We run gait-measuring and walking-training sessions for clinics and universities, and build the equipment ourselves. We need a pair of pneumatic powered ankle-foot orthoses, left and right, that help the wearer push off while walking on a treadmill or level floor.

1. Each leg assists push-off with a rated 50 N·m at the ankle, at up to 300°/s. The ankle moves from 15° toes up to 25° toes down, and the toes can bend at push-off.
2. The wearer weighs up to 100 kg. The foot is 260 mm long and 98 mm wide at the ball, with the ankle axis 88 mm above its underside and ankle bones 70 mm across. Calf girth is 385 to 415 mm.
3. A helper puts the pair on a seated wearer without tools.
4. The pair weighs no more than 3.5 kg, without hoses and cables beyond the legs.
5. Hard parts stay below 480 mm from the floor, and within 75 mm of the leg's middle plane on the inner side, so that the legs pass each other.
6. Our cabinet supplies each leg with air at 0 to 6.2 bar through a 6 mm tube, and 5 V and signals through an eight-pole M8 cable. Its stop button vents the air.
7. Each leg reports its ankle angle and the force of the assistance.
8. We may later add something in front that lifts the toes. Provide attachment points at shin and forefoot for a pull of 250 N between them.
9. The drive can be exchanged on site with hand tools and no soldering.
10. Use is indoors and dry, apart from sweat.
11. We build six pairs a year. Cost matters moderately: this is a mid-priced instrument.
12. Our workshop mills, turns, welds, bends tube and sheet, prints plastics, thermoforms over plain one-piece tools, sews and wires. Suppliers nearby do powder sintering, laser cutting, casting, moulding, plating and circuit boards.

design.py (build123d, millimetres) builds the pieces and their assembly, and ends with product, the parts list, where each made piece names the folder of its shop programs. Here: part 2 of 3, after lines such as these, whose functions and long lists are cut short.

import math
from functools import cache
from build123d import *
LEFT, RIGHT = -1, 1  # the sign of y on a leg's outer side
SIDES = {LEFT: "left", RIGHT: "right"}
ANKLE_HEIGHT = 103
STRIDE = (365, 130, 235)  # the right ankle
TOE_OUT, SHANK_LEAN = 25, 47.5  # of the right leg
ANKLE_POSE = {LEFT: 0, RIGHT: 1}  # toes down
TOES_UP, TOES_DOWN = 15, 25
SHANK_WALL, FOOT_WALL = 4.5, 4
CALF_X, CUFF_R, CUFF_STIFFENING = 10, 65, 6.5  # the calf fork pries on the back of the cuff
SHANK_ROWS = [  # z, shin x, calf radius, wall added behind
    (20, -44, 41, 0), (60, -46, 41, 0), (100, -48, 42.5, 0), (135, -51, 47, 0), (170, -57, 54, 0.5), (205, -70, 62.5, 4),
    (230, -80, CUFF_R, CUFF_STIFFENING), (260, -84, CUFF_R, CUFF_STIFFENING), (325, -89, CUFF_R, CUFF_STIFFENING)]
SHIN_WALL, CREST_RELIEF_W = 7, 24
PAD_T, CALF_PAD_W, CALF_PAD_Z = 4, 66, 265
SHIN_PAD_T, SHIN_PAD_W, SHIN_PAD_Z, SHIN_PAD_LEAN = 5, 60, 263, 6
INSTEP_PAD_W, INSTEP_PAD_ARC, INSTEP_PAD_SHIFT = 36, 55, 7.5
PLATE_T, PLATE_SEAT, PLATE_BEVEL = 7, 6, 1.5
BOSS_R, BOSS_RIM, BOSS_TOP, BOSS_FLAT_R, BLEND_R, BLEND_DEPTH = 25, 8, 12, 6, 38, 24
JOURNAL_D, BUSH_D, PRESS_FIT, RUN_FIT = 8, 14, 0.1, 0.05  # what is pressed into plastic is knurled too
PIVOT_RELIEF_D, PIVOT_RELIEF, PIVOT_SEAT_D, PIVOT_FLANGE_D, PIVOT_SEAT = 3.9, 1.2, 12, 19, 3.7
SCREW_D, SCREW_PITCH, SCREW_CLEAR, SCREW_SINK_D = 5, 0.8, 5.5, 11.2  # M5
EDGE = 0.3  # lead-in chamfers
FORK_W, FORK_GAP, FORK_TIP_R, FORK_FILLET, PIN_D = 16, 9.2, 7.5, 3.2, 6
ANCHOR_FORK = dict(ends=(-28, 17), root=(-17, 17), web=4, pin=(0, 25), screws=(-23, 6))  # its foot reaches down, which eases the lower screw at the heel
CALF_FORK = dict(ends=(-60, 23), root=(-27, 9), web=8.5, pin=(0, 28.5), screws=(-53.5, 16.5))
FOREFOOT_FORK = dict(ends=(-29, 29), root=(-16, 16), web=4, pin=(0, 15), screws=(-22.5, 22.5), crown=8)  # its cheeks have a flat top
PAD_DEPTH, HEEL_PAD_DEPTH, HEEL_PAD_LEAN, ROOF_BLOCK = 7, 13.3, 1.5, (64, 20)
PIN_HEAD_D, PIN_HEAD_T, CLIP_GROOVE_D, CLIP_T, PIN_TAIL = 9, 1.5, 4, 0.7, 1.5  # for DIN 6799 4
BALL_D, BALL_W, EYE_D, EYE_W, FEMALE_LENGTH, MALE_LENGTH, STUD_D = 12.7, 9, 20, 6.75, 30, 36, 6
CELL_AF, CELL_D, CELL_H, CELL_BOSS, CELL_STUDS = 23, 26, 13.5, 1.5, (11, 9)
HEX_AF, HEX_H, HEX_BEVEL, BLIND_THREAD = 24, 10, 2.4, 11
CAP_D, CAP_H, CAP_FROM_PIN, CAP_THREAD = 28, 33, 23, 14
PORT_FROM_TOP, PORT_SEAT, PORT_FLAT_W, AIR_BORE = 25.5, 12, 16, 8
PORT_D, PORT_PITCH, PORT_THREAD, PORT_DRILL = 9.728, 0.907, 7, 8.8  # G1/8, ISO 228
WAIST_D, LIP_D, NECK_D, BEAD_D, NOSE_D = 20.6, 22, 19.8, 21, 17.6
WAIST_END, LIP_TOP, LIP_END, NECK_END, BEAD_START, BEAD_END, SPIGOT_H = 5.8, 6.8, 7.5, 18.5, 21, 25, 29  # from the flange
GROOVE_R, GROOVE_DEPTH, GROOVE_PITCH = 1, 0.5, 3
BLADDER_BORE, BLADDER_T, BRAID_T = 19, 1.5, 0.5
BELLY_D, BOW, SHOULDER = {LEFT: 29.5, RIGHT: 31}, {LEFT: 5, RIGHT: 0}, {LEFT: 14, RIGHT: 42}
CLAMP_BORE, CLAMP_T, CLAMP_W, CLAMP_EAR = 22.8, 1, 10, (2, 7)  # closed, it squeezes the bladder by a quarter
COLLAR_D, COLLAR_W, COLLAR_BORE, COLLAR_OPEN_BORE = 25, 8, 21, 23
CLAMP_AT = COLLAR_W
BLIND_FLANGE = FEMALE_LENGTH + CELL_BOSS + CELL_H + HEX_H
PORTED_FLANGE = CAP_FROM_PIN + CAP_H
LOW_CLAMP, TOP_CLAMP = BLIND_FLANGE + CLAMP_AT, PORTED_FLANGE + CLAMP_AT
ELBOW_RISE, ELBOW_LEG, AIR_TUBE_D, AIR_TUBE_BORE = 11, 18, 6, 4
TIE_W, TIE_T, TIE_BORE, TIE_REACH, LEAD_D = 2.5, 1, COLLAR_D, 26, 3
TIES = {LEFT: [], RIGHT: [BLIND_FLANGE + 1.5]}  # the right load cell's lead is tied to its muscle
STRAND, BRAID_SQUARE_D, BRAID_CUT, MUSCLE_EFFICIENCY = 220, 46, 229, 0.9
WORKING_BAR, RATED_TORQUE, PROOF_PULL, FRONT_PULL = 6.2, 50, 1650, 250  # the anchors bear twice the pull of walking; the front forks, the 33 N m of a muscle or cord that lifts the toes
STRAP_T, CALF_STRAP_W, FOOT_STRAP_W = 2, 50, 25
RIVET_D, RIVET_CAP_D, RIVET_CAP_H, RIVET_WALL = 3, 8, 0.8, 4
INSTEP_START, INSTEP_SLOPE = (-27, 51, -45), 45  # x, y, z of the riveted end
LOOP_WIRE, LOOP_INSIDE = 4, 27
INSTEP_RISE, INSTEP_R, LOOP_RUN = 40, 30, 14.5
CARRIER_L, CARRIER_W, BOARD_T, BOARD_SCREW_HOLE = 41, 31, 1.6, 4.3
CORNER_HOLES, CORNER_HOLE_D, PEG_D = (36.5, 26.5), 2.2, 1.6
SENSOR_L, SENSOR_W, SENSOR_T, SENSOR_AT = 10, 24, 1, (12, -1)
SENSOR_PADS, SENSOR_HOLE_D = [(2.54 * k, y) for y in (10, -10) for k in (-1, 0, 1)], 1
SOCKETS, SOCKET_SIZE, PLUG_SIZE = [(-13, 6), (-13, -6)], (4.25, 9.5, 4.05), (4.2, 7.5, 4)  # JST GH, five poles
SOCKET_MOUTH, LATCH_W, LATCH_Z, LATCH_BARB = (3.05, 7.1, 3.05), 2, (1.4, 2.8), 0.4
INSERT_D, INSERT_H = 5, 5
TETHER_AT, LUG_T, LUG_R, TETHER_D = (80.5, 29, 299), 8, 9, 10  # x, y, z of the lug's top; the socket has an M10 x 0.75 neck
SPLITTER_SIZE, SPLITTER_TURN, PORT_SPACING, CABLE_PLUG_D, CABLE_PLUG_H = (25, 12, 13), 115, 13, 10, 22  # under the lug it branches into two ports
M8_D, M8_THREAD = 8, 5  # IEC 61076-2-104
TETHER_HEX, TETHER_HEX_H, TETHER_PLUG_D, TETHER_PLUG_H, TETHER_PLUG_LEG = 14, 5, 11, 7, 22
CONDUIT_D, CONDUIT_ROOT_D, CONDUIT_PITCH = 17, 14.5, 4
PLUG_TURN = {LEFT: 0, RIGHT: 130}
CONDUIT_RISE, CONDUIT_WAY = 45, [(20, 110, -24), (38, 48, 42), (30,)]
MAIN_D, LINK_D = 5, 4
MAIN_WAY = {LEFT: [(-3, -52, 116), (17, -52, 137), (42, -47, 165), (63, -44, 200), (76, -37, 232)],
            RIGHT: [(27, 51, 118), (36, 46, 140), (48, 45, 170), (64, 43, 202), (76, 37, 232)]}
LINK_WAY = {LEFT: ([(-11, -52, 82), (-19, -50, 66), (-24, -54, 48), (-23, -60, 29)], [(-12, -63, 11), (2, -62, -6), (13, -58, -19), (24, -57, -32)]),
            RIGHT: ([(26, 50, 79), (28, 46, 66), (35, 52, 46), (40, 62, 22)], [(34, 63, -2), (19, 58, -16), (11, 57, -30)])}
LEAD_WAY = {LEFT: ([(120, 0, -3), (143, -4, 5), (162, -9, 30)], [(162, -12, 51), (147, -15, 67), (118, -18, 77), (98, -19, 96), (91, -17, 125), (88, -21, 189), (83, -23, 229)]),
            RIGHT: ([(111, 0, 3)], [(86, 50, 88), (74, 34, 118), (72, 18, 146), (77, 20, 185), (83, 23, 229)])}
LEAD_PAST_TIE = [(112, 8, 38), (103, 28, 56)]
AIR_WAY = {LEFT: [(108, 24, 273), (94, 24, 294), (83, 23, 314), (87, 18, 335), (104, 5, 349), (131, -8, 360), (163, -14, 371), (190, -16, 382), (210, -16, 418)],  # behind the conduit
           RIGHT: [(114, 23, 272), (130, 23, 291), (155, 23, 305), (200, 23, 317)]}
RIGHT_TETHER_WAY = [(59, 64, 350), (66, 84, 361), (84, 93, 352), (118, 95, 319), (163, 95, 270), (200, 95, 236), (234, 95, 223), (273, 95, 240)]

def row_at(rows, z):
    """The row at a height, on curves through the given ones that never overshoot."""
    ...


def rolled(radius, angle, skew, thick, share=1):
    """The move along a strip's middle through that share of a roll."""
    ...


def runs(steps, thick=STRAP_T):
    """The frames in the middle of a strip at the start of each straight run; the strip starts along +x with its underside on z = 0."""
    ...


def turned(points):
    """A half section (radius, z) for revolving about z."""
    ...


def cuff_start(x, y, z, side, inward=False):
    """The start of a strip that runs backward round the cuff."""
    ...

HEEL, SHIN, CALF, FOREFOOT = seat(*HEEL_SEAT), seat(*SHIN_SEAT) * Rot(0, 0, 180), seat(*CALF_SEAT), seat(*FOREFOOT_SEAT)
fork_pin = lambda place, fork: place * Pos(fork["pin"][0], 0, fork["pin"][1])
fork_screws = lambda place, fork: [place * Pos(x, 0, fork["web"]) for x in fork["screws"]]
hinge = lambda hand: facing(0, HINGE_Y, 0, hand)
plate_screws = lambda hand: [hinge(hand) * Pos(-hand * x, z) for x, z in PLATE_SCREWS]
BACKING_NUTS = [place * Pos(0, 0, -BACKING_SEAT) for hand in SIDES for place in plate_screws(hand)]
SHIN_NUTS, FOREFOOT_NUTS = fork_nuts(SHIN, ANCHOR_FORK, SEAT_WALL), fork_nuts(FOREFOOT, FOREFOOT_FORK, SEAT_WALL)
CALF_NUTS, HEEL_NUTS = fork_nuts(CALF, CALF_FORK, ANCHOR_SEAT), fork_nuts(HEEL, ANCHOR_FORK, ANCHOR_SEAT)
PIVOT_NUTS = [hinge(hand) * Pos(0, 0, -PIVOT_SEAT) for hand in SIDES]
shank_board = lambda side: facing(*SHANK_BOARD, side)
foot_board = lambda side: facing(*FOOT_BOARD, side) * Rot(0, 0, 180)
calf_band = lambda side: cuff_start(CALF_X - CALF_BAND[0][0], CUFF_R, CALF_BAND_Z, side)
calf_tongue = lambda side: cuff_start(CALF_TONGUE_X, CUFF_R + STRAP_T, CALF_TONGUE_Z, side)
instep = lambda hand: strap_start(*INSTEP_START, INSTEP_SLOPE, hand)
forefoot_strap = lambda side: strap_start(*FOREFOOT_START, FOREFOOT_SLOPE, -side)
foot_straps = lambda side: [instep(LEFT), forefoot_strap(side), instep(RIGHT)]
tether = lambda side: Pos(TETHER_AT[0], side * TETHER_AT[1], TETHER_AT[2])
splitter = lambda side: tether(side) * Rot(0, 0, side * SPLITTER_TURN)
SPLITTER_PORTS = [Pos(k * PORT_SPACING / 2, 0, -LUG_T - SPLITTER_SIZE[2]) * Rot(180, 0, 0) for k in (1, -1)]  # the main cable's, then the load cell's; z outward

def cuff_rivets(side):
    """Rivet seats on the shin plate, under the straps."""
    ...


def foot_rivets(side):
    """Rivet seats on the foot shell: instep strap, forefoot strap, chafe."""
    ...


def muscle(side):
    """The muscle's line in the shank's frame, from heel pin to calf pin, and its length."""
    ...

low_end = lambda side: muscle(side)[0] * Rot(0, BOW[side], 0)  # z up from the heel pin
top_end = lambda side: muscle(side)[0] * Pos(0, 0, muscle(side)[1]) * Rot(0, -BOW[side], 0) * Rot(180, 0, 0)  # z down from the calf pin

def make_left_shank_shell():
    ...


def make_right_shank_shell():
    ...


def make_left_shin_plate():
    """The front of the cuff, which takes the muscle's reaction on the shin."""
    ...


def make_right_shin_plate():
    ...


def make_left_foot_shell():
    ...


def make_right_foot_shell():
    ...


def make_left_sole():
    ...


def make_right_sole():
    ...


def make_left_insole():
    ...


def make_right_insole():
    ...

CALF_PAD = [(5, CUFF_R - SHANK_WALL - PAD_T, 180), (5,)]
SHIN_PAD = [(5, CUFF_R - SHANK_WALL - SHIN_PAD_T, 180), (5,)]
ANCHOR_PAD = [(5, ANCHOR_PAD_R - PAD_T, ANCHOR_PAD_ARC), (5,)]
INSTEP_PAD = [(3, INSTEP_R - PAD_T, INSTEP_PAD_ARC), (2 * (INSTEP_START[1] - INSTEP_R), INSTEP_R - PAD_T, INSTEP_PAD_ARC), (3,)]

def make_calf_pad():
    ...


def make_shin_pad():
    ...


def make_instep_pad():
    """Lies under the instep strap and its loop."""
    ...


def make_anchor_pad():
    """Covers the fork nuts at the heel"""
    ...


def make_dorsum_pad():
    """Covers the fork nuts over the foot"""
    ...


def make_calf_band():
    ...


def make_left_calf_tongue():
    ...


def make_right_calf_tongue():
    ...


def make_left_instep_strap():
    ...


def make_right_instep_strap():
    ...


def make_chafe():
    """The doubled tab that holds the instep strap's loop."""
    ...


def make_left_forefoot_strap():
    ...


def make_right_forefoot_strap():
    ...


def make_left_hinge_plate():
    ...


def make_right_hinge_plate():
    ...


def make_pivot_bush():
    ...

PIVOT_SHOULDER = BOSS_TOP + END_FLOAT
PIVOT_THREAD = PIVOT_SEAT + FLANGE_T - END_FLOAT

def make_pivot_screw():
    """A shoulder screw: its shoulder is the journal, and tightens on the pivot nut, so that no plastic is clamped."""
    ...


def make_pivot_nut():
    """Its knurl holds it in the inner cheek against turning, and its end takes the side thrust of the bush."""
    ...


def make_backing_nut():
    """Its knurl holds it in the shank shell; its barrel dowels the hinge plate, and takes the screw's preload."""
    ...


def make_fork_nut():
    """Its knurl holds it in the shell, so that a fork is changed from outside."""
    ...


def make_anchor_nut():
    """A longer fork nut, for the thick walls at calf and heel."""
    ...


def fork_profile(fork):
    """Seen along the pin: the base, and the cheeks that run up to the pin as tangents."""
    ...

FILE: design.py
def make_fork(fork):
    with BuildPart() as body:
        extrude(Plane.XZ * fork_profile(fork), amount=FORK_W / 2, both=True)
        with Locations((0, 0, fork["web"])):
            Box(200, FORK_GAP, 40, align=(Align.CENTER, Align.CENTER, Align.MIN), mode=Mode.SUBTRACT)
        with Locations(*[place * Rot(90 * k, 0, 0) * Pos(0, 0, FORK_W / 2) for place in [fork_pin(Location(), fork)] for k in (-1, 1)]):
            CounterSinkHole(PIN_D / 2, PIN_D / 2 + EDGE, FORK_W, 90)
        with Locations(*fork_screws(Location(), fork)):
            Hole(SCREW_CLEAR / 2, fork["web"] + 1)
        if fork is CALF_FORK:  # the muscle's cap passes close over this screw
            with Locations(fork_screws(Location(), fork)[0]):
                CounterSinkHole(SCREW_CLEAR / 2, SCREW_SINK_D / 2, fork["web"], 90)
    return body.part


def make_anchor_fork():
    """At the heel it takes the muscle; at the shin it stands ready for a second one."""
    return make_fork(ANCHOR_FORK)


def make_calf_fork():
    return make_fork(CALF_FORK)


def make_forefoot_fork():
    return make_fork(FOREFOOT_FORK)


PIN_GROOVE = FORK_W + 0.2
PIN_LENGTH = PIN_GROOVE + CLIP_T + 0.05 + PIN_TAIL


def make_anchor_pin():
    with BuildPart() as pin:
        Cylinder((PIN_D - RUN_FIT) / 2, PIN_LENGTH, align=(Align.CENTER, Align.CENTER, Align.MIN))
        Cylinder(PIN_HEAD_D / 2, PIN_HEAD_T, align=(Align.CENTER, Align.CENTER, Align.MAX))
        chamfer(pin.edges().group_by(Axis.Z)[0] + pin.edges().group_by(Axis.Z)[-1], EDGE)
        with BuildSketch(Plane.XY.offset(PIN_GROOVE)):
            Circle(PIN_D)
            Circle(CLIP_GROOVE_D / 2, mode=Mode.SUBTRACT)
        extrude(amount=CLIP_T + 0.05, mode=Mode.SUBTRACT)
    return pin.part


# ---------------------------------------------------------------- the air muscle

SPIGOT = [(WAIST_D, 0), (WAIST_D, WAIST_END), (LIP_D, LIP_TOP), (LIP_D, LIP_END), (NECK_D, LIP_END), (NECK_D, NECK_END), (BEAD_D, BEAD_START), (BEAD_D, BEAD_END), (NOSE_D, SPIGOT_H)]
GROOVES = [CLAMP_AT + CLAMP_W / 2 + k * GROOVE_PITCH for k in (-1, 0, 1)]


@cache
def spigot(flange):
    """Waist, lip, grooved neck and bead"""
    with BuildPart() as steps:
        revolve(turned([(0, flange), *((d / 2, flange + z) for d, z in SPIGOT), (0, flange + SPIGOT_H)]), Axis.Z)
        with Locations(*[(0, 0, flange + z) for z in GROOVES]):
            Torus(NECK_D / 2 - GROOVE_DEPTH + GROOVE_R, GROOVE_R, mode=Mode.SUBTRACT)
    return steps.part


def tapped_end(thread):
    """The half section of a blind M6 hole that rises from z = 0, with the drill's point."""
    core, depth = (STUD_D - 1) / 2, thread + 2.5
    return turned([(0, 0), (STUD_D / 2, 0), (STUD_D / 2, thread), (core, thread), (core, depth), (0, depth + core * math.tan(math.radians(31)))])


def make_blind_plug():
    flat = HEX_AF / 2 - 0.2
    with BuildPart() as plug:
        with BuildSketch():
            RegularPolygon(HEX_AF / 2, 6, major_radius=False)
        extrude(amount=HEX_H)
        revolve(turned([(0, 0), (flat, 0), (flat + HEX_BEVEL, HEX_BEVEL), (flat + HEX_BEVEL, HEX_H - HEX_BEVEL), (flat, HEX_H), (0, HEX_H)]), Axis.Z, mode=Mode.INTERSECT)
        add(spigot(HEX_H))
        revolve(tapped_end(BLIND_THREAD), Axis.Z, mode=Mode.SUBTRACT)
    return plug.part


PORT = Plane((0, -PORT_SEAT, PORT_FROM_TOP), x_dir=(1, 0, 0), z_dir=(0, -1, 0)).location
PORTED_TIP, PORT_DEPTH, AIR_BORE_END, CAP_BEVEL = CAP_H + SPIGOT_H, 12, PORT_FROM_TOP - 3, 2


def make_ported_plug():
    with BuildPart() as plug:
        Cylinder(CAP_D / 2, CAP_H, align=(Align.CENTER, Align.CENTER, Align.MIN))
        chamfer(plug.edges().group_by(Axis.Z)[0], CAP_BEVEL)
        chamfer(plug.edges().group_by(Axis.Z)[-1], 2 * EDGE)
        add(spigot(CAP_H))
        revolve(tapped_end(CAP_THREAD), Axis.Z, mode=Mode.SUBTRACT)
        revolve(turned([(0, AIR_BORE_END - AIR_BORE / 2 * math.tan(math.radians(20))), (AIR_BORE / 2, AIR_BORE_END), (AIR_BORE / 2, PORTED_TIP), (0, PORTED_TIP)]), Axis.Z, mode=Mode.SUBTRACT)
        with Locations(PORT):  # the air port
            Box(CAP_D, PORT_FLAT_W, 5, align=(Align.CENTER, Align.CENTER, Align.MIN), mode=Mode.SUBTRACT)
            Hole(PORT_D / 2, PORT_THREAD)
            Hole(PORT_DRILL / 2, PORT_DEPTH)
    return plug.part


def collar_outside(bore):
    """Crimping keeps the ring's section."""
    return round(math.sqrt(COLLAR_D ** 2 - COLLAR_BORE ** 2 + bore ** 2), 2)


def make_braid_collar(bore=COLLAR_BORE):
    """Crimped down into the waist over the braid's cut end, and left wide over the lip; with the wide bore throughout, the ring before crimping."""
    stations = [(bore, 0), *([(bore, WAIST_END), (COLLAR_OPEN_BORE, LIP_TOP)] if bore < COLLAR_OPEN_BORE else []), (COLLAR_OPEN_BORE, COLLAR_W)]
    with BuildPart() as collar:
        revolve(turned([*((d / 2, z) for d, z in stations), *((collar_outside(d) / 2, z) for d, z in stations[::-1])]), Axis.Z)
        chamfer(collar.edges().group_by(Axis.Z)[0] + collar.edges().group_by(Axis.Z)[-1], EDGE)
    return collar.part


def hose(side, wall, end):
    """A sleeve along the muscle's line, swollen and bowed between the clamps; end is its bore and height on each spigot, up to the clamp's far edge."""
    span, bow, straight = muscle(side)[1], math.radians(BOW[side]), BLIND_FLANGE + SPIGOT_H
    chord = span - 2 * straight * math.cos(bow)
    arc = chord * bow / math.sin(bow) if bow else chord
    length, bore = arc + 2 * straight, end[-1][0]

    def frame(t):
        part = min(max(t - straight, 0), arc)
        turn = 2 * bow * part / arc
        cut = part * math.sin(turn / 2) / (turn / 2) if turn else part
        half = Rot(0, -math.degrees(turn / 2), 0)
        return Rot(0, BOW[side], 0) * Pos(0, 0, min(t, straight)) * half * Pos(0, 0, cut) * half * Pos(0, 0, max(t - straight - arc, 0))
    first, last = LOW_CLAMP + CLAMP_W, length - TOP_CLAMP - CLAMP_W
    swell = lambda t: (BELLY_D[side] - BLADDER_BORE - 2 * BLADDER_T - 2 * BRAID_T) / 2 * math.sin(min((t - first) / SHOULDER[side], (last - t) / SHOULDER[side], 1) * math.pi / 2)
    with BuildPart() as sleeve:
        for radius, mode in ((bore / 2 + wall, Mode.ADD), (bore / 2, Mode.SUBTRACT)):
            loft([frame(t) * Face(Wire.make_circle(radius + swell(t))) for t in (first + (last - first) * k / 24 for k in range(25))], mode=mode)
        cuff = Solid.revolve(turned([*((d / 2, z) for d, z in end), *((d / 2 + wall, z) for d, z in end[::-1])]), 360, Axis.Z)
        add([frame(BLIND_FLANGE) * cuff, frame(length - PORTED_FLANGE) * Rot(180, 0, 0) * cuff])
    return sleeve.part


def make_bladder(side):
    """Drawn at its free bore, which the neck stretches."""
    return hose(side, BLADDER_T, [(BLADDER_BORE, LIP_END), (BLADDER_BORE, CLAMP_AT + CLAMP_W)])


def make_braid(side):
    """It lies on the bladder, climbs the lip and is drawn down into the waist."""
    bore = BLADDER_BORE + 2 * BLADDER_T
    return hose(side, BRAID_T, [(WAIST_D - 0.1, 0), (WAIST_D - 0.1, WAIST_END), (LIP_D - 0.1, LIP_TOP), (LIP_D - 0.1, LIP_END), (bore, CLAMP_AT), (bore, CLAMP_AT + CLAMP_W)])


# ---------------------------------------------------------------- boards

def make_carrier_board():
    with BuildPart() as board:
        with BuildSketch():
            Rectangle(CARRIER_L, CARRIER_W)
            Circle(BOARD_SCREW_HOLE / 2, mode=Mode.SUBTRACT)
            with GridLocations(*CORNER_HOLES, 2, 2):
                Circle(CORNER_HOLE_D / 2, mode=Mode.SUBTRACT)
        extrude(amount=BOARD_T)
    return board.part


def make_sensor_board():
    with BuildPart() as board:
        with BuildSketch():
            Rectangle(SENSOR_L, SENSOR_W)
            with Locations(*SENSOR_PADS):
                Circle(SENSOR_HOLE_D / 2, mode=Mode.SUBTRACT)
        extrude(amount=SENSOR_T)
    return board.part


# ---------------------------------------------------------------- bought parts

def make_screw(d, length, head):
    """ISO 7380 button, ISO 4762 cap, ISO 10642 countersunk or ISO 7045 pan head."""
    rim, high = {"button": (0.95 * d, 0.55 * d), "cap": (0.85 * d, d), "sunk": (1.12 * d, 0), "pan": (d, 0.775 * d)}[head]
    with BuildPart() as screw:
        with BuildSketch(Plane.XZ):
            with BuildLine():
                Polyline((0, high), (0, -length), (0.38 * d, -length), (d / 2, 0.12 * d - length), (d / 2, d / 2 - rim if head == "sunk" else 0), (rim, 0))
                if head in ("button", "pan"):
                    shoulder = 0.15 * high if head == "button" else 0.45 * high
                    Line((rim, 0), (rim, shoulder))
                    RadiusArc((rim, shoulder), (0.45 * rim, high), -1.2 * rim)
                    Line((0.45 * rim, high), (0, high))
                elif head == "cap":
                    Polyline((rim, 0), (rim, 0.9 * high), (0.9 * rim, high), (0, high))
                else:
                    Line((rim, 0), (0, 0))
            make_face()
        revolve(axis=Axis.Z)
        with BuildSketch(Plane.XY.offset(high)):
            if head == "pan":
                with PolarLocations(0, 2, angular_range=180):
                    Rectangle(0.85 * d, 0.2 * d)
            else:
                RegularPolygon((0.4 if head == "cap" else 0.3) * d, 6, major_radius=False)
        extrude(amount=-0.4 * d, mode=Mode.SUBTRACT)
    return screw.part


def make_flanged_screw(d, length):
    """ISO 7380-2: a button head with a collar."""
    with BuildPart() as screw:
        add(make_screw(d, length, "button"))
        revolve(turned([(d / 2, 0), (1.18 * d, 0), (1.18 * d, 0.14 * d), (d / 2, 0.2 * d)]), Axis.Z)
    return screw.part


def make_thin_nut(d, flats, high):
    with BuildPart() as nut:
        with BuildSketch():
            RegularPolygon(flats / 2, 6, major_radius=False, rotation=30)
        extrude(amount=high)
        revolve(turned([(d / 2, 0), (flats / 2 - 0.1, 0), (0.6 * flats, 0.07 * flats), (0.6 * flats, high - 0.07 * flats), (flats / 2 - 0.1, high), (d / 2, high)]), Axis.Z, mode=Mode.INTERSECT)
    return nut.part


def make_rivet(grip):
    """Both halves of a cap rivet, as set."""
    cap = RIVET_CAP_D / 2
    with BuildPart() as rivet:
        with BuildSketch(Plane.XZ):
            with BuildLine():
                TangentArc((0, RIVET_CAP_H), (cap, 0), tangent=(1, 0))
                Polyline((cap, 0), (RIVET_D / 2, 0), (RIVET_D / 2, -grip), (cap, -grip))
                TangentArc((0, -grip - RIVET_CAP_H), (cap, -grip), tangent=(1, 0))
                Line((0, -grip - RIVET_CAP_H), (0, RIVET_CAP_H))
            make_face()
        revolve(axis=Axis.Z)
    return rivet.part


def make_clip():
    with BuildPart() as clip:
        with BuildSketch():
            Circle(PIN_HEAD_D / 2)
            Circle(CLIP_GROOVE_D / 2, mode=Mode.SUBTRACT)
            with Locations((PIN_HEAD_D / 2, 0)):
                Rectangle(PIN_HEAD_D, 0.84 * CLIP_GROOVE_D, mode=Mode.SUBTRACT)
        extrude(amount=CLIP_T)
    return clip.part


def make_insert():
    with BuildPart() as insert:
        revolve(turned([(2, 0), (INSERT_D / 2, 0), (INSERT_D / 2, -INSERT_H), (2, -INSERT_H)]), Axis.Z)
    return insert.part


def make_rod_end_ball():
    with BuildPart() as ball:
        Sphere(BALL_D / 2, rotation=(90, 0, 0))
        Box(BALL_D + 1, BALL_W, BALL_D + 1, mode=Mode.INTERSECT)
        Cylinder(PIN_D / 2, BALL_D, rotation=(90, 0, 0), mode=Mode.SUBTRACT)
    return ball.part


def make_rod_end(male):
    """The housing; its shank points along +z."""
    with BuildPart() as housing:
        Cylinder(EYE_D / 2, EYE_W, rotation=(90, 0, 0))
        chamfer(housing.edges().filter_by(GeomType.CIRCLE), 0.6)
        if male:
            revolve(turned([(0, 8), (STUD_D / 2, 8), (STUD_D / 2, MALE_LENGTH - 0.6), (STUD_D / 2 - 0.6, MALE_LENGTH), (0, MALE_LENGTH)]), Axis.Z)
        else:
            revolve(turned([(0, 8), (3.2, 8), (5, 13), (5, FEMALE_LENGTH - 6), (6.5, FEMALE_LENGTH - 5), (6.5, FEMALE_LENGTH), (STUD_D / 2, FEMALE_LENGTH),
                            (STUD_D / 2, FEMALE_LENGTH - 13), (0, FEMALE_LENGTH - 13)]), Axis.Z)
            Box(2 * EYE_D, 11, 3 * FEMALE_LENGTH, mode=Mode.INTERSECT)  # spanner flats
        Sphere(BALL_D / 2 + 0.03, rotation=(90, 0, 0), mode=Mode.SUBTRACT)
    return housing.part


CELL_LEAD = (CELL_AF / 2 + 5, 0, CELL_BOSS + CELL_H / 2)


def make_load_cell():
    top, (below, above) = CELL_BOSS + CELL_H, CELL_STUDS
    with BuildPart() as cell:
        revolve(turned([(0, -below), (STUD_D / 2, -below), (STUD_D / 2, 0), (4.5, 0), (4.5, CELL_BOSS), (CELL_D / 2 - 1, CELL_BOSS), (CELL_D / 2, CELL_BOSS + 1),
                        (CELL_D / 2, top - 0.5), (CELL_D / 2 - 0.5, top), (STUD_D / 2, top), (STUD_D / 2, top + above), (0, top + above)]), Axis.Z)
        with BuildSketch():
            RegularPolygon(CELL_AF / 2, 6, major_radius=False, rotation=30)
        extrude(amount=top + above, both=True, mode=Mode.INTERSECT)
        with Locations(CELL_LEAD):
            Cylinder(2.5, 6, rotation=(0, 90, 0), align=(Align.CENTER, Align.CENTER, Align.MAX))
    return cell.part


def make_ear_clamp():
    high, wide = CLAMP_EAR
    with BuildPart() as clamp:
        with BuildSketch():
            Circle(CLAMP_BORE / 2 + CLAMP_T)
            RectangleRounded(CLAMP_BORE + 2 * (CLAMP_T + high), wide, 1.2)
            Circle(CLAMP_BORE / 2, mode=Mode.SUBTRACT)
            Rectangle(CLAMP_BORE + 2 * high, 1, mode=Mode.SUBTRACT)
            with GridLocations(CLAMP_BORE + 2 * high - 1, 0, 2, 1):
                SlotOverall(wide - 2 * CLAMP_T, 1, rotation=90, mode=Mode.SUBTRACT)
        extrude(amount=CLAMP_W)
    return clamp.part


def make_cable_tie():
    """Led round the muscle, through a spacer sleeve and round the lead."""
    with BuildPart() as tie:
        with BuildSketch():
            Circle(TIE_BORE / 2 + TIE_T)
            Rectangle(TIE_REACH, 2 * TIE_T, align=(Align.MIN, Align.CENTER))
            Circle(TIE_BORE / 2, mode=Mode.SUBTRACT)
            with Locations((TIE_REACH, 0)):
                Circle(LEAD_D / 2 + TIE_T)
                Circle(LEAD_D / 2, mode=Mode.SUBTRACT)
        extrude(amount=TIE_W)
        with Locations((TIE_REACH - LEAD_D / 2 - TIE_T / 2, 0, TIE_W / 2)):
            Cylinder(TIE_W - 0.1, 9, rotation=(0, 90, 0), align=(Align.CENTER, Align.CENTER, Align.MAX))
    return tie.part


def make_air_elbow():
    """A push-in elbow, G1/8; its tube comes in along +x."""
    with BuildPart() as elbow:
        with BuildSketch():
            RegularPolygon(6.5, 6, major_radius=False)
        extrude(amount=4.5)
        Cylinder(PORT_D / 2, 5.5, align=(Align.CENTER, Align.CENTER, Align.MAX))
        Cylinder(5, ELBOW_RISE, align=(Align.CENTER, Align.CENTER, Align.MIN))
        with Locations((0, 0, ELBOW_RISE)):
            Sphere(5.8)
            for radius, length, mode in ((5.5, ELBOW_LEG - 3, Mode.ADD), (4, ELBOW_LEG, Mode.ADD), (AIR_TUBE_BORE / 2, ELBOW_LEG, Mode.SUBTRACT)):
                Cylinder(radius, length, rotation=(0, 90, 0), align=(Align.CENTER, Align.CENTER, Align.MIN), mode=mode)
        with Locations((ELBOW_LEG, 0, ELBOW_RISE)):
            Cylinder(AIR_TUBE_D / 2, 12, rotation=(0, 90, 0), align=(Align.CENTER, Align.CENTER, Align.MAX), mode=Mode.SUBTRACT)
        with Locations((0, 0, ELBOW_RISE + 2.5)):
            Cylinder(2.5, 30, align=(Align.CENTER, Align.CENTER, Align.MAX), mode=Mode.SUBTRACT)
    return elbow.part


LOOP_SPAN = 2 * (INSTEP_START[1] - INSTEP_R - LOOP_RUN)


def make_strap_loop():
    with BuildPart() as loop:
        with BuildSketch():
            RectangleRounded(LOOP_SPAN + LOOP_WIRE, LOOP_INSIDE + 2 * LOOP_WIRE, LOOP_WIRE + 1)
            RectangleRounded(LOOP_SPAN - LOOP_WIRE, LOOP_INSIDE, 1, mode=Mode.SUBTRACT)
        extrude(amount=LOOP_WIRE / 2, both=True)
        fillet(loop.edges().group_by(Axis.Z)[0] + loop.edges().group_by(Axis.Z)[-1], 0.48 * LOOP_WIRE)
    return loop.part


def make_board_socket():
    with BuildPart() as socket:
        Box(*SOCKET_SIZE, align=(Align.CENTER, Align.CENTER, Align.MIN))
        with Locations((0, 0, SOCKET_SIZE[2])):
            Box(*SOCKET_MOUTH, align=(Align.CENTER, Align.CENTER, Align.MAX), mode=Mode.SUBTRACT)
        with Locations((0, 0, LATCH_Z[0])):  # the window that the plug's latch catches in
            Box(SOCKET_SIZE[0], LATCH_W + 0.2, LATCH_Z[1] - LATCH_Z[0] + 0.05, align=(Align.MAX, Align.CENTER, Align.MIN), mode=Mode.SUBTRACT)
    return socket.part


def make_board_plug():
    """With the sleeve that turns its wires along the board."""
    with BuildPart() as plug:
        with Locations((0, 0, SOCKET_SIZE[2])):
            Box(*PLUG_SIZE, align=(Align.CENTER, Align.CENTER, Align.MIN))
            fillet(plug.edges().group_by(Axis.Z)[-1], 1.2)
            Box(*SOCKET_MOUTH, align=(Align.CENTER, Align.CENTER, Align.MAX))
        flank = -SOCKET_MOUTH[0] / 2
        with BuildSketch(Plane.XZ):  # latch
            Polygon((flank, LATCH_Z[0]), (flank, LATCH_Z[1]), (flank - LATCH_BARB, LATCH_Z[1]), align=None)
        extrude(amount=LATCH_W / 2, both=True)
    return plug.part


def make_tether_socket():
    """A Y-splitter: its neck passes up through the lug to the tether, and its two ports face down."""
    with BuildPart() as socket:
        with BuildSketch(Plane.XY.offset(-LUG_T)):
            SlotOverall(*SPLITTER_SIZE[:2])
        extrude(amount=-SPLITTER_SIZE[2])
        revolve(turned([(0, -LUG_T), (TETHER_D / 2, -LUG_T), (TETHER_D / 2, TETHER_HEX_H), (M8_D / 2, TETHER_HEX_H), (M8_D / 2, TETHER_HEX_H + M8_THREAD), (0, TETHER_HEX_H + M8_THREAD)]), Axis.Z)
        with Locations(*SPLITTER_PORTS):
            Cylinder(M8_D / 2, M8_THREAD, align=(Align.CENTER, Align.CENTER, Align.MIN))
    return socket.part


def make_cable_plug():
    """Ends the main cable, and the load cell's lead."""
    with BuildPart() as plug:
        revolve(turned([(M8_D / 2, 0), (CABLE_PLUG_D / 2, 0), (CABLE_PLUG_D / 2, 0.7 * CABLE_PLUG_H), (MAIN_D / 2 + 1, CABLE_PLUG_H), (0, CABLE_PLUG_H),
                        (0, M8_THREAD + 0.5), (M8_D / 2, M8_THREAD + 0.5)]), Axis.Z)
    return plug.part


PLUG_LEG = Pos(0, 0, TETHER_HEX_H + TETHER_PLUG_H) * Rot(0, -CONDUIT_RISE, 0)  # x along the angled plug's outlet


def make_tether_plug():
    with BuildPart() as plug:
        with Locations((0, 0, TETHER_HEX_H)):
            Cylinder(TETHER_PLUG_D / 2, TETHER_PLUG_H, align=(Align.CENTER, Align.CENTER, Align.MIN))
        with Locations(PLUG_LEG):
            Sphere(TETHER_PLUG_D / 2 + 0.4)
            Cylinder(TETHER_PLUG_D / 2 - 0.1, TETHER_PLUG_LEG, rotation=(0, 90, 0), align=(Align.CENTER, Align.CENTER, Align.MIN))
        Cylinder(M8_D / 2, TETHER_HEX_H + M8_THREAD + 0.5, align=(Align.CENTER, Align.CENTER, Align.MIN), mode=Mode.SUBTRACT)
    return plug.part


def conduit_frames(pitch):
    """Frames at even steps along the conduit."""
    frames, t = [], 0
    for start, (run, *roll) in zip(runs(CONDUIT_WAY, 0), CONDUIT_WAY):
        arc = roll[0] * math.radians(abs(roll[1])) if roll else 0
        while t <= run + arc:
            frames.append(start * Pos(min(t, run), 0, 0) * (rolled(*roll, 0, 0, (t - run) / arc) if t > run else Location()))
            t += pitch
        t -= run + arc
    return frames


def make_conduit():
    root, bore = CONDUIT_ROOT_D / 2, TETHER_PLUG_D / 2 - 0.3
    ring = Plane.YZ * Face(Wire.make_circle(root), [Wire.make_circle(bore)])
    rib = Solid.revolve(Face(Wire.make_polygon([(0.4, root - 0.8), (1.2, CONDUIT_D / 2), (2.8, CONDUIT_D / 2), (3.6, root - 0.8)])), 360, Axis.X)
    with BuildPart() as conduit:
        for start, (run, *roll) in zip(runs(CONDUIT_WAY, 0), CONDUIT_WAY):
            extrude(start * ring, amount=run, dir=Plane(start).x_dir)
            if roll:
                end, way = start * Pos(run, 0, 0), math.copysign(1, roll[1])
                revolve(end * ring, Axis((0, 0, way * roll[0]), (0, -way, 0)).located(end), abs(roll[1]))
        add([frame * Rot(90, 0, 0) * rib for frame in conduit_frames(CONDUIT_PITCH)[:-1]])
    return conduit.part


if __name__ == "__main__":
    SHANK = {LEFT: Pos(0, 0, ANKLE_HEIGHT), RIGHT: Pos(*STRIDE) * Rot(0, 0, -TOE_OUT) * Rot(0, -SHANK_LEAN, 0)}
    FOOT = {side: SHANK[side] * Rot(0, -ANKLE_POSE[side], 0) for side in SIDES}
    LOW, TOP = {side: SHANK[side] * low_end(side) for side in SIDES}, {side: SHANK[side] * top_end(side) for side in SIDES}

    def on_legs(piece, places):
        """The left leg's copies, then the right leg's."""
        return [place * piece for side in SIDES for place in places(side)]

    up = lambda z: Pos(0, 0, z)
    pivots = lambda side, z: [FOOT[side] * hinge(hand) * up(z) for hand in SIDES]
    nuts = lambda side: [SHANK[side] * place for place in BACKING_NUTS + SHIN_NUTS + CALF_NUTS] + [FOOT[side] * place for place in HEEL_NUTS + FOREFOOT_NUTS + PIVOT_NUTS]
    plate_heads = lambda side: [SHANK[side] * place * up(PLATE_SEAT) for hand in SIDES for place in plate_screws(hand)]
    anchors = lambda side: [SHANK[side] * SHIN, FOOT[side] * HEEL]
    eyes = lambda side: [fork_pin(SHANK[side] * CALF, CALF_FORK), fork_pin(FOOT[side] * HEEL, ANCHOR_FORK)]
    pins = lambda side: [eye * Rot(90, 0, 0) * up(-FORK_W / 2) for eye in eyes(side)]
    boards = lambda side: [SHANK[side] * shank_board(side), FOOT[side] * foot_board(side)]
    sockets = lambda side: [board * Pos(x, y, BOARD_T) for board in boards(side) for x, y in SOCKETS]
    elbow = lambda side: TOP[side] * up(CAP_FROM_PIN) * PORT * Rot(0, 0, -70)
    ties = lambda side: [LOW[side] * up(z) for z in TIES[side]]
    ports = lambda side: [SHANK[side] * splitter(side) * port for port in SPLITTER_PORTS]
    conduit = SHANK[LEFT] * tether(LEFT) * PLUG_LEG * Pos(TETHER_PLUG_D / 2 + 1, 0, 0)
    pad_middle = runs(ANCHOR_PAD, PAD_T)[0] * Pos(ANCHOR_PAD[0][0], 0, 0) * rolled(*ANCHOR_PAD[0][1:], 0, PAD_T, 0.5)
    pad = lambda place, depth=PAD_DEPTH: place * up(-depth - PAD_T / 2) * Rot(180, 0, 90) * pad_middle.inverse()

    shin_pad = (Pos(row_at(SHANK_ROWS, SHIN_PAD_Z)[1] + SHIN_WALL + CUFF_R - SHANK_WALL, 0, SHIN_PAD_Z) * Rot(0, -SHIN_PAD_LEAN, 0) * Rot(0, 0, 180)
                * cuff_start(-SHIN_PAD[0][0], CUFF_R - SHANK_WALL, 0, LEFT, True))
    over_instep = lambda height: instep(LEFT) * Pos(INSTEP_RISE + INSTEP_R + height, 0, -INSTEP_START[1]) * Rot(0, 90, 0)  # z out of the instep
    instep_pad = over_instep(-PAD_T / 2) * Pos(0, -INSTEP_PAD_SHIFT, 0) * Rot(0, 180, 0) * (runs(INSTEP_PAD, PAD_T)[1] * Pos(INSTEP_PAD[1][0] / 2, 0, 0)).inverse()

    assembly = Compound(children=[
        SHANK[LEFT] * make_left_shank_shell(),  # Left shank shell-1
        SHANK[RIGHT] * make_right_shank_shell(),  # Right shank shell-1
        SHANK[LEFT] * make_left_shin_plate(),  # Left shin plate-1
        SHANK[RIGHT] * make_right_shin_plate(),  # Right shin plate-1
        FOOT[LEFT] * make_left_foot_shell(),  # Left foot shell-1
        FOOT[RIGHT] * make_right_foot_shell(),  # Right foot shell-1
        FOOT[LEFT] * make_left_sole(),  # Left sole-1
        FOOT[RIGHT] * make_right_sole(),  # Right sole-1
        FOOT[LEFT] * make_left_insole(),  # Left insole-1
        FOOT[RIGHT] * make_right_insole(),  # Right insole-1
        *on_legs(make_calf_pad(), lambda s: [SHANK[s] * cuff_start(CALF_X - CUFF_STIFFENING - CALF_PAD[0][0], CUFF_R - SHANK_WALL, CALF_PAD_Z, s, True)]),  # Calf pad
        *on_legs(make_shin_pad(), lambda s: [SHANK[s] * shin_pad]),  # Shin pad
        *on_legs(make_instep_pad(), lambda s: [FOOT[s] * instep_pad]),  # Instep pad
        *on_legs(make_anchor_pad(), lambda s: [pad(FOOT[s] * HEEL * Pos(sum(ANCHOR_FORK["screws"]) / 2, 0, 0) * Rot(0, -HEEL_PAD_LEAN, 0), HEEL_PAD_DEPTH)]),  # Anchor pad
        *on_legs(make_dorsum_pad(), lambda s: [pad(FOOT[s] * FOREFOOT)]),  # Dorsum pad

        *on_legs(make_left_hinge_plate(), lambda s: [SHANK[s] * hinge(LEFT)]),  # Left hinge plate
        *on_legs(make_right_hinge_plate(), lambda s: [SHANK[s] * hinge(RIGHT)]),  # Right hinge plate
        *on_legs(make_pivot_bush(), lambda s: [SHANK[s] * hinge(hand) for hand in SIDES]),  # Pivot bush
        *on_legs(make_pivot_nut(), lambda s: nuts(s)[12:]),  # Pivot nut
        *on_legs(make_pivot_screw(), lambda s: pivots(s, BOSS_TOP)),  # Pivot screw
        *on_legs(make_backing_nut(), lambda s: nuts(s)[:4]),  # Backing nut
        *on_legs(make_flanged_screw(SCREW_D, 10), plate_heads),  # Flanged screw M5x10

        *on_legs(make_fork_nut(), lambda s: nuts(s)[4:6] + nuts(s)[10:12]),  # Fork nut
        *on_legs(make_anchor_nut(), lambda s: nuts(s)[6:10]),  # Anchor nut
        *on_legs(make_anchor_fork(), anchors),  # Anchor fork
        *on_legs(make_screw(SCREW_D, 10, "cap"), lambda s: [q for p in anchors(s) for q in fork_screws(p, ANCHOR_FORK)]),  # Cap screw M5x10
        *on_legs(make_calf_fork(), lambda s: [SHANK[s] * CALF]),  # Calf fork
        *on_legs(make_screw(SCREW_D, 14, "sunk"), lambda s: fork_screws(SHANK[s] * CALF, CALF_FORK)[:1]),  # Countersunk screw M5x14
        *on_legs(make_screw(SCREW_D, 14, "button"), lambda s: fork_screws(SHANK[s] * CALF, CALF_FORK)[1:]),  # Button screw M5x14
        *on_legs(make_forefoot_fork(), lambda s: [FOOT[s] * FOREFOOT]),  # Forefoot fork
        *on_legs(make_screw(SCREW_D, 10, "button"), lambda s: fork_screws(FOOT[s] * FOREFOOT, FOREFOOT_FORK)),  # Button screw M5x10
        *on_legs(make_anchor_pin(), pins),  # Anchor pin
        *on_legs(make_clip(), lambda s: [p * up(PIN_GROOVE + 0.02) * Rot(0, 0, -90) for p in pins(s)]),  # E-clip

        *on_legs(make_rod_end_ball(), lambda s: eyes(s)[:1]),  # Upper rod end ball
        *on_legs(make_rod_end(True), lambda s: [TOP[s]]),  # Upper rod end
        *on_legs(make_thin_nut(STUD_D, 10, 3), lambda s: [TOP[s] * up(CAP_FROM_PIN - 3)]),  # Jam nut
        *on_legs(make_ported_plug(), lambda s: [TOP[s] * up(CAP_FROM_PIN)]),  # Ported plug
        *on_legs(make_air_elbow(), lambda s: [elbow(s)]),  # Air elbow
        *on_legs(make_braid_collar(), lambda s: [TOP[s] * up(PORTED_FLANGE), LOW[s] * up(BLIND_FLANGE)]),  # Braid collar
        *on_legs(make_ear_clamp(), lambda s: [TOP[s] * up(TOP_CLAMP) * Rot(0, 0, 20), LOW[s] * up(LOW_CLAMP) * Rot(0, 0, 20)]),  # Ear clamp
        SHANK[LEFT] * muscle(LEFT)[0] * make_bladder(LEFT),  # Left bladder-1
        SHANK[RIGHT] * muscle(RIGHT)[0] * make_bladder(RIGHT),  # Right bladder-1
        SHANK[LEFT] * muscle(LEFT)[0] * make_braid(LEFT),  # Left braid-1
        SHANK[RIGHT] * muscle(RIGHT)[0] * make_braid(RIGHT),  # Right braid-1
        *on_legs(make_blind_plug(), lambda s: [LOW[s] * up(BLIND_FLANGE - HEX_H) * Rot(0, 0, 30)]),  # Blind plug
        *on_legs(make_cable_tie(), ties),  # Cable tie
        *on_legs(make_load_cell(), lambda s: [LOW[s] * up(FEMALE_LENGTH)]),  # Load cell
        *on_legs(make_rod_end(False), lambda s: [LOW[s]]),  # Lower rod end
        *on_legs(make_rod_end_ball(), lambda s: eyes(s)[1:]),  # Lower rod end ball

        *on_legs(make_calf_band(), lambda s: [SHANK[s] * calf_band(s)]),  # Calf band
        SHANK[LEFT] * calf_tongue(LEFT) * make_left_calf_tongue(),  # Left calf tongue-1
        SHANK[RIGHT] * calf_tongue(RIGHT) * make_right_calf_tongue(),  # Right calf tongue-1
        FOOT[LEFT] * instep(LEFT) * make_left_instep_strap(),  # Left instep strap-1
        FOOT[RIGHT] * instep(LEFT) * make_right_instep_strap(),  # Right instep strap-1
        *on_legs(make_chafe(), lambda s: [FOOT[s] * instep(RIGHT)]),  # Chafe
        *on_legs(make_strap_loop(), lambda s: [FOOT[s] * over_instep(STRAP_T + LOOP_WIRE / 2)]),  # Strap loop
        FOOT[LEFT] * forefoot_strap(LEFT) * make_left_forefoot_strap(),  # Left forefoot strap-1
        FOOT[RIGHT] * forefoot_strap(RIGHT) * make_right_forefoot_strap(),  # Right forefoot strap-1
        *on_legs(make_rivet(RIVET_WALL + STRAP_T), lambda s: [SHANK[s] * p * up(STRAP_T) for p in cuff_rivets(s)] + [FOOT[s] * p * up(STRAP_T) for p in foot_rivets(s)[:4]]),  # Rivet
        *on_legs(make_rivet(RIVET_WALL + 2 * STRAP_T), lambda s: [FOOT[s] * p * up(2 * STRAP_T) for p in foot_rivets(s)[4:]]),  # Long rivet

        *on_legs(make_insert(), boards),  # Insert
        *on_legs(make_carrier_board(), boards),  # Carrier board
        *on_legs(make_sensor_board(), lambda s: [p * Pos(*SENSOR_AT, BOARD_T) for p in boards(s)]),  # Sensor board
        *on_legs(make_screw(4, 6, "pan"), lambda s: [p * up(BOARD_T) for p in boards(s)]),  # Board screw
        *on_legs(make_board_socket(), sockets),  # Board socket
        *on_legs(make_board_plug(), lambda s: sockets(s)[:3]),  # Board plug
        *on_legs(make_tether_socket(), lambda s: [SHANK[s] * splitter(s)]),  # Tether socket
        *on_legs(make_thin_nut(TETHER_D, TETHER_HEX, TETHER_HEX_H), lambda s: [SHANK[s] * tether(s) * Rot(0, 0, 25 * s)]),  # Socket nut
        *on_legs(make_cable_plug(), ports),  # Cable plug
        *on_legs(make_tether_plug(), lambda s: [SHANK[s] * tether(s) * Rot(0, 0, PLUG_TURN[s])]),  # Tether plug
        conduit * make_conduit(),  # Conduit-1
    ])

    # ------------------------------------------------------------ the product

    def of(side, name, count=1):
        """The copies of a piece on one leg."""
        return [f"{name}-{k + 1 + count * (side == RIGHT)}" for k in range(count)]

    one = lambda side, name: of(side, name)[0]
    own = lambda side, name: f"{SIDES[side].capitalize()} {name}-1"
    tied = lambda side: [f"Cable tie-{k + 1}" for k in range(len(TIES[side]))]
    at = lambda frame, *point: [round(v, 3) for v in (frame * Pos(*point)).position]
    toward = lambda frame, *way: [round(v, 5) for v in ((frame * Pos(*way)).position - frame.position).normalized()]

    BASE = "left foot and right shank"
    body = lambda side, link: BASE if (side, link) in ((LEFT, "foot"), (RIGHT, "shank")) else f"{SIDES[side]} {link}"

    def screws(s):
        """In the order of their nuts: two hinge plates, the forks at shin, calf, heel and forefoot, and the two pivots."""
        caps = of(s, "Cap screw M5x10", 4)
        return [*of(s, "Flanged screw M5x10", 4), *caps[:2], one(s, "Countersunk screw M5x14"), one(s, "Button screw M5x14"), *caps[2:],
                *of(s, "Button screw M5x10", 2), *of(s, "Pivot screw", 2)]

    pressed_nuts = lambda side: [*of(side, "Backing nut", 4), *of(side, "Fork nut", 4)[:2], *of(side, "Anchor nut", 4), *of(side, "Fork nut", 4)[2:], *of(side, "Pivot nut", 2)]
    nut_seats = lambda side: [own(side, name) for name, count in (("shank shell", 4), ("shin plate", 2), ("shank shell", 2), ("foot shell", 6)) for _ in range(count)]

    def links(s):
        shank = [*(own(s, n) for n in ("shank shell", "shin plate", "calf tongue", "bladder", "braid")), *of(s, "Pivot bush", 2), *pressed_nuts(s)[:8], *screws(s)[:8],
                 *of(s, "Rivet", 8)[:4], *of(s, "Board socket", 4)[:2], *of(s, "Board plug", 3)[:2], *of(s, "Cable plug", 2), *["Conduit-1"] * (s == LEFT),
                 *(one(s, n) for n in ("Calf pad", "Shin pad", "Left hinge plate", "Right hinge plate", "Calf fork", "Upper rod end ball", "Calf band", "Tether socket", "Socket nut", "Tether plug"))]
        foot = [*(own(s, n) for n in ("foot shell", "sole", "insole", "instep strap", "forefoot strap")),
                *pressed_nuts(s)[8:], *screws(s)[8:], *of(s, "Rivet", 8)[4:], *of(s, "Board socket", 4)[2:], *of(s, "Board plug", 3)[2:],
                *(one(s, n) for n in ("Forefoot fork", "Lower rod end ball", "Chafe", "Strap loop", "Anchor pad", "Dorsum pad", "Instep pad")), *of(s, "Long rivet", 2)]
        head, tail = [one(s, n) for n in ("Upper rod end", "Jam nut", "Ported plug", "Air elbow")], [*(one(s, n) for n in ("Blind plug", "Load cell", "Lower rod end")), *tied(s)]
        for first, second, names in ((shank, foot, ("Anchor fork", "Anchor pin", "E-clip", "Insert", "Carrier board", "Sensor board", "Board screw")), (head, tail, ("Braid collar", "Ear clamp"))):
            first += [of(s, name, 2)[0] for name in names]
            second += [of(s, name, 2)[1] for name in names]
        return {"shank": shank, "foot": foot, "muscle head": head, "muscle tail": tail}

    bodies = {BASE: []}
    for side in SIDES:
        for link, copies in links(side).items():
            bodies.setdefault(body(side, link), []).extend(copies)

    def riveted(s):
        """Each strap with its two rivets."""
        straps, rivets = [one(s, "Calf band"), *(own(s, n) for n in ("calf tongue", "instep strap", "forefoot strap")), one(s, "Chafe")], of(s, "Rivet", 8) + of(s, "Long rivet", 2)
        return {strap: rivets[2 * k:2 * k + 2] for k, strap in enumerate(straps)}

    def joins(s):
        shank, foot, bladder, braid = (own(s, n) for n in ("shank shell", "foot shell", "bladder", "braid"))
        carriers, plugs, bands = of(s, "Carrier board", 2), [one(s, "Ported plug"), one(s, "Blind plug")], [*of(s, "Ear clamp", 2), *of(s, "Braid collar", 2)]
        locked = [*zip(screws(s), pressed_nuts(s)), *((one(s, a), one(s, b)) for a, b in (("Load cell", "Blind plug"), ("Load cell", "Lower rod end"), ("Upper rod end", "Ported plug")))]
        return [*([bush, one(s, plate), "press"] for bush, plate in zip(of(s, "Pivot bush", 2), ("Left hinge plate", "Right hinge plate"))),
                *([nut, shell, "press"] for nut, shell in zip(pressed_nuts(s), nut_seats(s))),
                *([copy, foot, "glue"] for copy in (own(s, "sole"), own(s, "insole"), one(s, "Anchor pad"), one(s, "Dorsum pad"))),
                [one(s, "Calf pad"), shank, "glue"], [one(s, "Shin pad"), own(s, "shin plate"), "glue"], [one(s, "Instep pad"), one(s, "Chafe"), "sew"],
                *([male, female, "glue"] for male, female in locked),  # removable thread locker
                *([insert, shell, "press"] for insert, shell in zip(of(s, "Insert", 2), (shank, foot))),  # knurled, and melted in
                *([sensor, carrier, "solder"] for sensor, carrier in zip(of(s, "Sensor board", 2), carriers)),
                *([socket, carriers[k // 2], "solder"] for k, socket in enumerate(of(s, "Board socket", 4))),
                *([plug, socket, "snap"] for plug, socket in zip(of(s, "Board plug", 3), of(s, "Board socket", 4))),
                *([rivet, strap, "stake"] for strap, rivets in riveted(s).items() for rivet in rivets),
                [own(s, "calf tongue"), one(s, "Calf band"), "sew"],  # hook and loop, peeled open by hand
                *([sleeve, plug, "crimp"] for sleeve in (bladder, braid) for plug in plugs),
                *([band, braid, "crimp"] for band in bands),
                *([collar, plug, "crimp"] for collar, plug in zip(of(s, "Braid collar", 2), plugs)),  # the braid lies between
                *([tie, of(s, "Braid collar", 2)[1], "tie"] for tie in tied(s)),
                *[["Conduit-1", "Tether plug-1", "press"]] * (s == LEFT)]

    def stroke(s, toes_down):
        """How much shorter than drawn the muscle is at an ankle angle."""
        heel = (Rot(0, -toes_down, 0) * fork_pin(HEEL, ANCHOR_FORK)).position
        return muscle(s)[1] - (fork_pin(CALF, CALF_FORK).position - heel).length

    def joints(s):
        """The muscle has no guide: its pull keeps both ends in line, between two ball rod ends. A hinge"""
        name, (on, moves) = SIDES[s], ("foot", "shank") if s == LEFT else ("shank", "foot")
        return [dict(name=f"{name} ankle", type="hinge", on=body(s, on), moves=body(s, moves), at=at(SHANK[s], 0, 0, 0), axis=toward(SHANK[s], 0, -s, 0),
                     range=[-TOES_UP - ANKLE_POSE[s], TOES_DOWN - ANKLE_POSE[s]]),
                dict(name=f"{name} calf pin", type="hinge", on=body(s, "shank"), moves=body(s, "muscle head"), at=at(TOP[s], 0, 0, 0), axis=toward(SHANK[s], 0, -1, 0), range=[-4, 4]),
                dict(name=f"{name} muscle", type="slide", on=body(s, "muscle head"), moves=body(s, "muscle tail"), at=at(SHANK[s] * muscle(s)[0], 0, 0, muscle(s)[1] / 2),
                     axis=toward(SHANK[s] * muscle(s)[0], 0, 0, 1), range=[round(stroke(s, -TOES_UP) - 0.1, 1), round(stroke(s, TOES_DOWN) + 0.1, 1)])]

    def cable(d, finish, *stretches):
        """Stretches are (body, frame, points); the cable heads from each point's neighbour to the next."""
        stops = [(name, Vector(at(frame, *point))) for name, frame, points in stretches for point in points]
        headings = [(stops[min(k + 1, len(stops) - 1)][1] - stops[max(k - 1, 0)][1]).normalized() for k in range(len(stops))]
        return {"d": d, "finish": finish, "through": [[name, list(point), [round(v, 3) for v in heading]] for (name, point), heading in zip(stops, headings)]}

    def cables(s):
        shank, foot, head, tail = (body(s, link) for link in ("shank", "foot", "muscle head", "muscle tail"))
        plugs, wires = sockets(s), SOCKET_SIZE[2] + PLUG_SIZE[2] / 2
        outlet = lambda sign: (0, sign * PLUG_SIZE[1] / 2, wires)
        main_plug, lead_plug = ((shank, port, [(0, 0, CABLE_PLUG_H + 5), (0, 0, CABLE_PLUG_H)]) for port in ports(s))
        plug_leg = SHANK[s] * tether(s) * Rot(0, 0, PLUG_TURN[s]) * PLUG_LEG
        rising = [(shank, conduit * frame, [(0, 0, 0)]) for frame in conduit_frames(12)[2:]] if s == LEFT else [(shank, SHANK[s], RIGHT_TETHER_WAY)]
        return [cable(MAIN_D, "#8f9bb3 plastic", (shank, plugs[0], [outlet(1)]), (shank, SHANK[s], MAIN_WAY[s]), main_plug),
                cable(LINK_D, "#aaa69a plastic", (shank, plugs[1], [outlet(-1)]), (shank, SHANK[s], LINK_WAY[s][0]), (foot, FOOT[s], LINK_WAY[s][1]), (foot, plugs[2], [(0, 0, wires + PLUG_SIZE[2] / 2)])),
                cable(LEAD_D, "#77756c plastic", (tail, LOW[s] * up(FEMALE_LENGTH), [CELL_LEAD]), (tail, SHANK[s], LEAD_WAY[s][0]),
                      *(stretch for tie in ties(s) for stretch in ((tail, tie, [(TIE_REACH, 0, TIE_W / 2)]), (tail, SHANK[s], LEAD_PAST_TIE))), (shank, SHANK[s], LEAD_WAY[s][1]), lead_plug),
                cable(AIR_TUBE_D, "#b9bbb8 plastic", (head, elbow(s), [(ELBOW_LEG - 11, 0, ELBOW_RISE), (ELBOW_LEG + 3, 0, ELBOW_RISE)]), (shank, SHANK[s], AIR_WAY[s])),
                cable(6, "#9a9c9e plastic", (shank, plug_leg, [(TETHER_PLUG_LEG, 0, 0), (TETHER_PLUG_LEG + 5, 0, 0)]), *rising)]

    def put(copies, frame, *way, travel=30):
        """From that way in a frame; down its z, if no way is given."""
        return {"put": [copies] if isinstance(copies, str) else list(copies), "from": toward(frame, *(way or (0, 0, 1))), "travel": travel}

    def lay_in(copy, frame, *moves):
        """Into a shell by several straight moves, given in a frame from its place outward."""
        return {"put": [copy], "path": [[round(v, 2) for v in (frame * Pos(*move)).position - frame.position] for move in moves]}

    def nut_steps(s, first, last):
        """Pressed in from inside the shell; those at heel and forefoot come in through the foot shell's throat."""
        heel, forefoot = ((0, 0, -25), (100, 0, 0)), ((0, 0, -15), (-130, 0, 0))
        ways = {8: heel, 9: heel, 10: forefoot, 11: forefoot}
        return [lay_in(nut, place, *ways[k]) if k in ways else put(nut, place, 0, 0, -1, travel=20)
                for k, (nut, place) in enumerate(zip(pressed_nuts(s), nuts(s))) if first <= k < last]

    def fork_steps(frame, fork, pair):
        return [put(fork, frame), put(pair, frame, travel=45)]

    def board_steps(s, k):
        frame, carrier = boards(s)[k], of(s, "Carrier board", 2)[k]
        return [put(of(s, "Insert", 2)[k], frame),
                {"group": f"{carrier} soldered", "steps": [{"put": [carrier]}, put([of(s, "Sensor board", 2)[k], *of(s, "Board socket", 4)[2 * k:2 * k + 2]], frame)]},
                put(f"@{carrier} soldered", frame), put(of(s, "Board screw", 2)[k], frame)]

    def shank_steps(s):
        leg, plate = SHANK[s], own(s, "shin plate")
        steps = [{"put": [own(s, "shank shell")]}, *nut_steps(s, 0, 4), *nut_steps(s, 6, 8), put(one(s, "Calf pad"), leg, -1, 0, 0, travel=100),
                 {"group": f"{plate} fitted", "steps": [{"put": [plate]}, *nut_steps(s, 4, 6), *fork_steps(leg * SHIN, of(s, "Anchor fork", 2)[0], screws(s)[4:6])]},
                 put(f"@{plate} fitted", leg, -1, 0, 0, travel=80), {"put": [one(s, "Calf band")], "in_place": "wound"}, put(own(s, "calf tongue"), leg, 0, s, 0)]
        steps += [put(rivet, leg * place) for rivet, place in zip(of(s, "Rivet", 8), cuff_rivets(s))]
        steps += [lay_in(one(s, "Shin pad"), leg, (6, 0, 0), (0, 0, 100)), *fork_steps(leg * CALF, one(s, "Calf fork"), screws(s)[6:8])]
        for k, hand in enumerate(SIDES):
            face, plate = leg * hinge(hand), one(s, f"{SIDES[hand].capitalize()} hinge plate")
            steps += [{"group": f"{plate} bushed", "steps": [{"put": [plate]}, put(of(s, "Pivot bush", 2)[k], face)]},
                      put(f"@{plate} bushed", face), put(screws(s)[2 * k:2 * k + 2], face)]
        return steps + board_steps(s, 0) + [put(one(s, "Tether socket"), leg, 0, 0, -1, travel=20), put(one(s, "Socket nut"), leg)]

    def foot_steps(s):
        leg, heel, steps = FOOT[s], FOOT[s] * HEEL, [{"put": [own(s, "foot shell")]}, *nut_steps(s, 8, 14)]
        steps += fork_steps(heel, of(s, "Anchor fork", 2)[1], screws(s)[8:10]) + fork_steps(leg * FOREFOOT, one(s, "Forefoot fork"), screws(s)[10:12])
        steps += board_steps(s, 1) + [put(own(s, "sole"), leg, 0, 0, -1), put(own(s, "insole"), leg, -1, 0, 0.3, travel=300), put(one(s, "Anchor pad"), heel, 0, 0, -1),
                                      lay_in(one(s, "Dorsum pad"), leg * FOREFOOT, (0, 0, -12), (-130, 0, 0)), put(one(s, "Instep pad"), leg * over_instep(0)), put(one(s, "Strap loop"), leg)]
        for (strap, rivets), start in zip(list(riveted(s).items())[2:], foot_straps(s)):
            steps += [{"put": [strap], "in_place": "threaded"}, put(rivets, leg * start)]
        return steps

    def muscle_steps(s):
        """Clamps and collars go on open and are closed once the plugs are in; they are drawn closed throughout"""
        outward = lambda copies, end, travel=45: put(copies, end[s], 0, 0, -1, travel=travel)
        return [{"put": [own(s, "bladder")]}, {"put": [own(s, "braid")], "in_place": "threaded"},
                *(outward(band, end) for name in ("Ear clamp", "Braid collar") for band, end in zip(of(s, name, 2), (TOP, LOW))),
                outward(one(s, "Ported plug"), TOP), outward(one(s, "Blind plug"), LOW), put(one(s, "Air elbow"), elbow(s)), outward(one(s, "Load cell"), LOW),
                outward([one(s, "Lower rod end"), one(s, "Lower rod end ball")], LOW),
                {"group": f"{SIDES[s]} eye", "steps": [{"put": [one(s, "Upper rod end"), one(s, "Upper rod end ball")]}, put(one(s, "Jam nut"), TOP[s])]}, outward(f"@{SIDES[s]} eye", TOP),
                *({"put": [tie], "in_place": "tied"} for tie in tied(s))]

    def leg_steps(s):
        name = SIDES[s]
        steps = [{"group": f"{name} shank", "steps": shank_steps(s)}, {"group": f"{name} muscle", "steps": muscle_steps(s)}, *foot_steps(s), put(f"@{name} shank", FOOT[s], travel=80)]
        steps += [*(put(screw, face) for screw, face in zip(of(s, "Pivot screw", 2), pivots(s, 0))), put(f"@{name} muscle", SHANK[s], 1, 0, 0, travel=80)]
        for pin, clip, frame in zip(of(s, "Anchor pin", 2), of(s, "E-clip", 2), pins(s)):
            steps += [put(pin, frame, 0, 0, -1, travel=25), put(clip, frame, 1, 0, 0, travel=15)]
        steps += [put(plug, frame, travel=12) for plug, frame in zip(of(s, "Cable plug", 2), ports(s))]
        steps += [put(plug, frame) for plug, frame in zip(of(s, "Board plug", 3), sockets(s))] + [put(one(s, "Tether plug"), SHANK[s])]
        return steps + [put("Conduit-1", conduit, 1, 0, 0)] * (s == LEFT)

    def front_loads(s):
        """A second muscle or a cord would draw the two front forks together."""
        eyes = {of(s, "Anchor fork", 2)[0]: fork_pin(SHANK[s] * SHIN, ANCHOR_FORK), one(s, "Forefoot fork"): fork_pin(FOOT[s] * FOREFOOT, FOREFOOT_FORK)}
        return [{"on": fork, "newtons": FRONT_PULL, "at": at(eye, 0, 0, 0), "way": [round(v, 3) for v in (other.position - eye.position).normalized()]}
                for (fork, eye), other in zip(eyes.items(), reversed(eyes.values()))]

    made = lambda folder, material, finish: {"folder": folder, "material": material, "finish": finish}
    paired = lambda name, material, finish: {f"{hand.capitalize()} {name}": made(f"{hand}_{name}".replace(" ", "_"), material, finish) for hand in SIDES.values()}
    thread = lambda male, d, pitch, start, end: {"male": male, "d": d, "pitch": pitch, "from": [0, 0, start], "to": [0, 0, end]}
    ALUMINIUM, STAINLESS, WEBBING = "aluminium 6061-T6", "stainless steel 303", "#e9e9ef plastic"
    UPPER_EYE, LOWER_EYE = "stainless rod end SA 6, M6 male, ISO 12240-4", "stainless rod end SI 6, M6 female, ISO 12240-4"

    product = {
        "name": "Pneumatic ankle-foot orthosis, left and right",
        "yearly": 6,
        "pieces": {
            **paired("shank shell", "PA12", "#ddd6d4 plastic"), **paired("shin plate", "PA12", "#ddd6d4 plastic"), **paired("foot shell", "PA12", "#dfdac9 plastic"),
            **paired("sole", "foam", "#eeeeec plastic"), **paired("insole", "foam", "#e6e4dc plastic"),  # EVA, as the pads
            **{f"{n.capitalize()} pad": made(f"{n}_pad", "foam", "#e6e4dc plastic") for n in ("calf", "shin", "instep", "anchor", "dorsum")},
            **paired("hinge plate", "acetal (POM)", "#e2ddcd plastic"),
            "Pivot bush": made("pivot_bush", "phosphor bronze", "bronze"),
            "Pivot screw": made("pivot_screw", STAINLESS, "stainless steel") | {"threads": [thread(True, SCREW_D, SCREW_PITCH, -PIVOT_SHOULDER - PIVOT_RELIEF, -PIVOT_SHOULDER - PIVOT_THREAD)]},
            **{f"{n.capitalize()} nut": made(f"{n}_nut", STAINLESS, "stainless steel") for n in ("pivot", "backing", "fork", "anchor")},
            "Anchor pin": made("anchor_pin", "stainless steel 420", "stainless steel"),
            **{f"{n.capitalize()} fork": made(f"{n}_fork", "aluminium 7075-T6", "aluminium") for n in ("anchor", "calf", "forefoot")},
            "Ported plug": made("ported_plug", ALUMINIUM, "black anodised"), "Blind plug": made("blind_plug", ALUMINIUM, "#3a3436 anodised"),
            "Braid collar": made("braid_collar", "aluminium 6061-T4", "aluminium") | {"set": True},
            "Calf band": made("calf_band", "fabric", WEBBING), "Chafe": made("chafe", "fabric", WEBBING),
            **paired("calf tongue", "fabric", WEBBING), **paired("instep strap", "fabric", WEBBING), **paired("forefoot strap", "fabric", WEBBING),
            "Carrier board": made("carrier_board", "FR4", "#b8a63c plastic"), "Sensor board": made("sensor_board", "FR4", "#2c6a48 plastic"),

            **{f"{hand.capitalize()} bladder": {"bought": "latex tube 19 x 1.5, cut to length", "material": "rubber NR", "finish": "#c9a24a rubber"} for hand in SIDES.values()},
            **{f"{hand.capitalize()} braid": {"bought": f"polyester braided sleeving 25, {BRAID_CUT} long when drawn down on the bladder", "material": "fabric", "finish": "#1f1a16 plastic"} for hand in SIDES.values()},
            "Ear clamp": {"bought": "two-ear hose clamp 22.5-27", "material": "stainless steel 304", "finish": "stainless steel"},
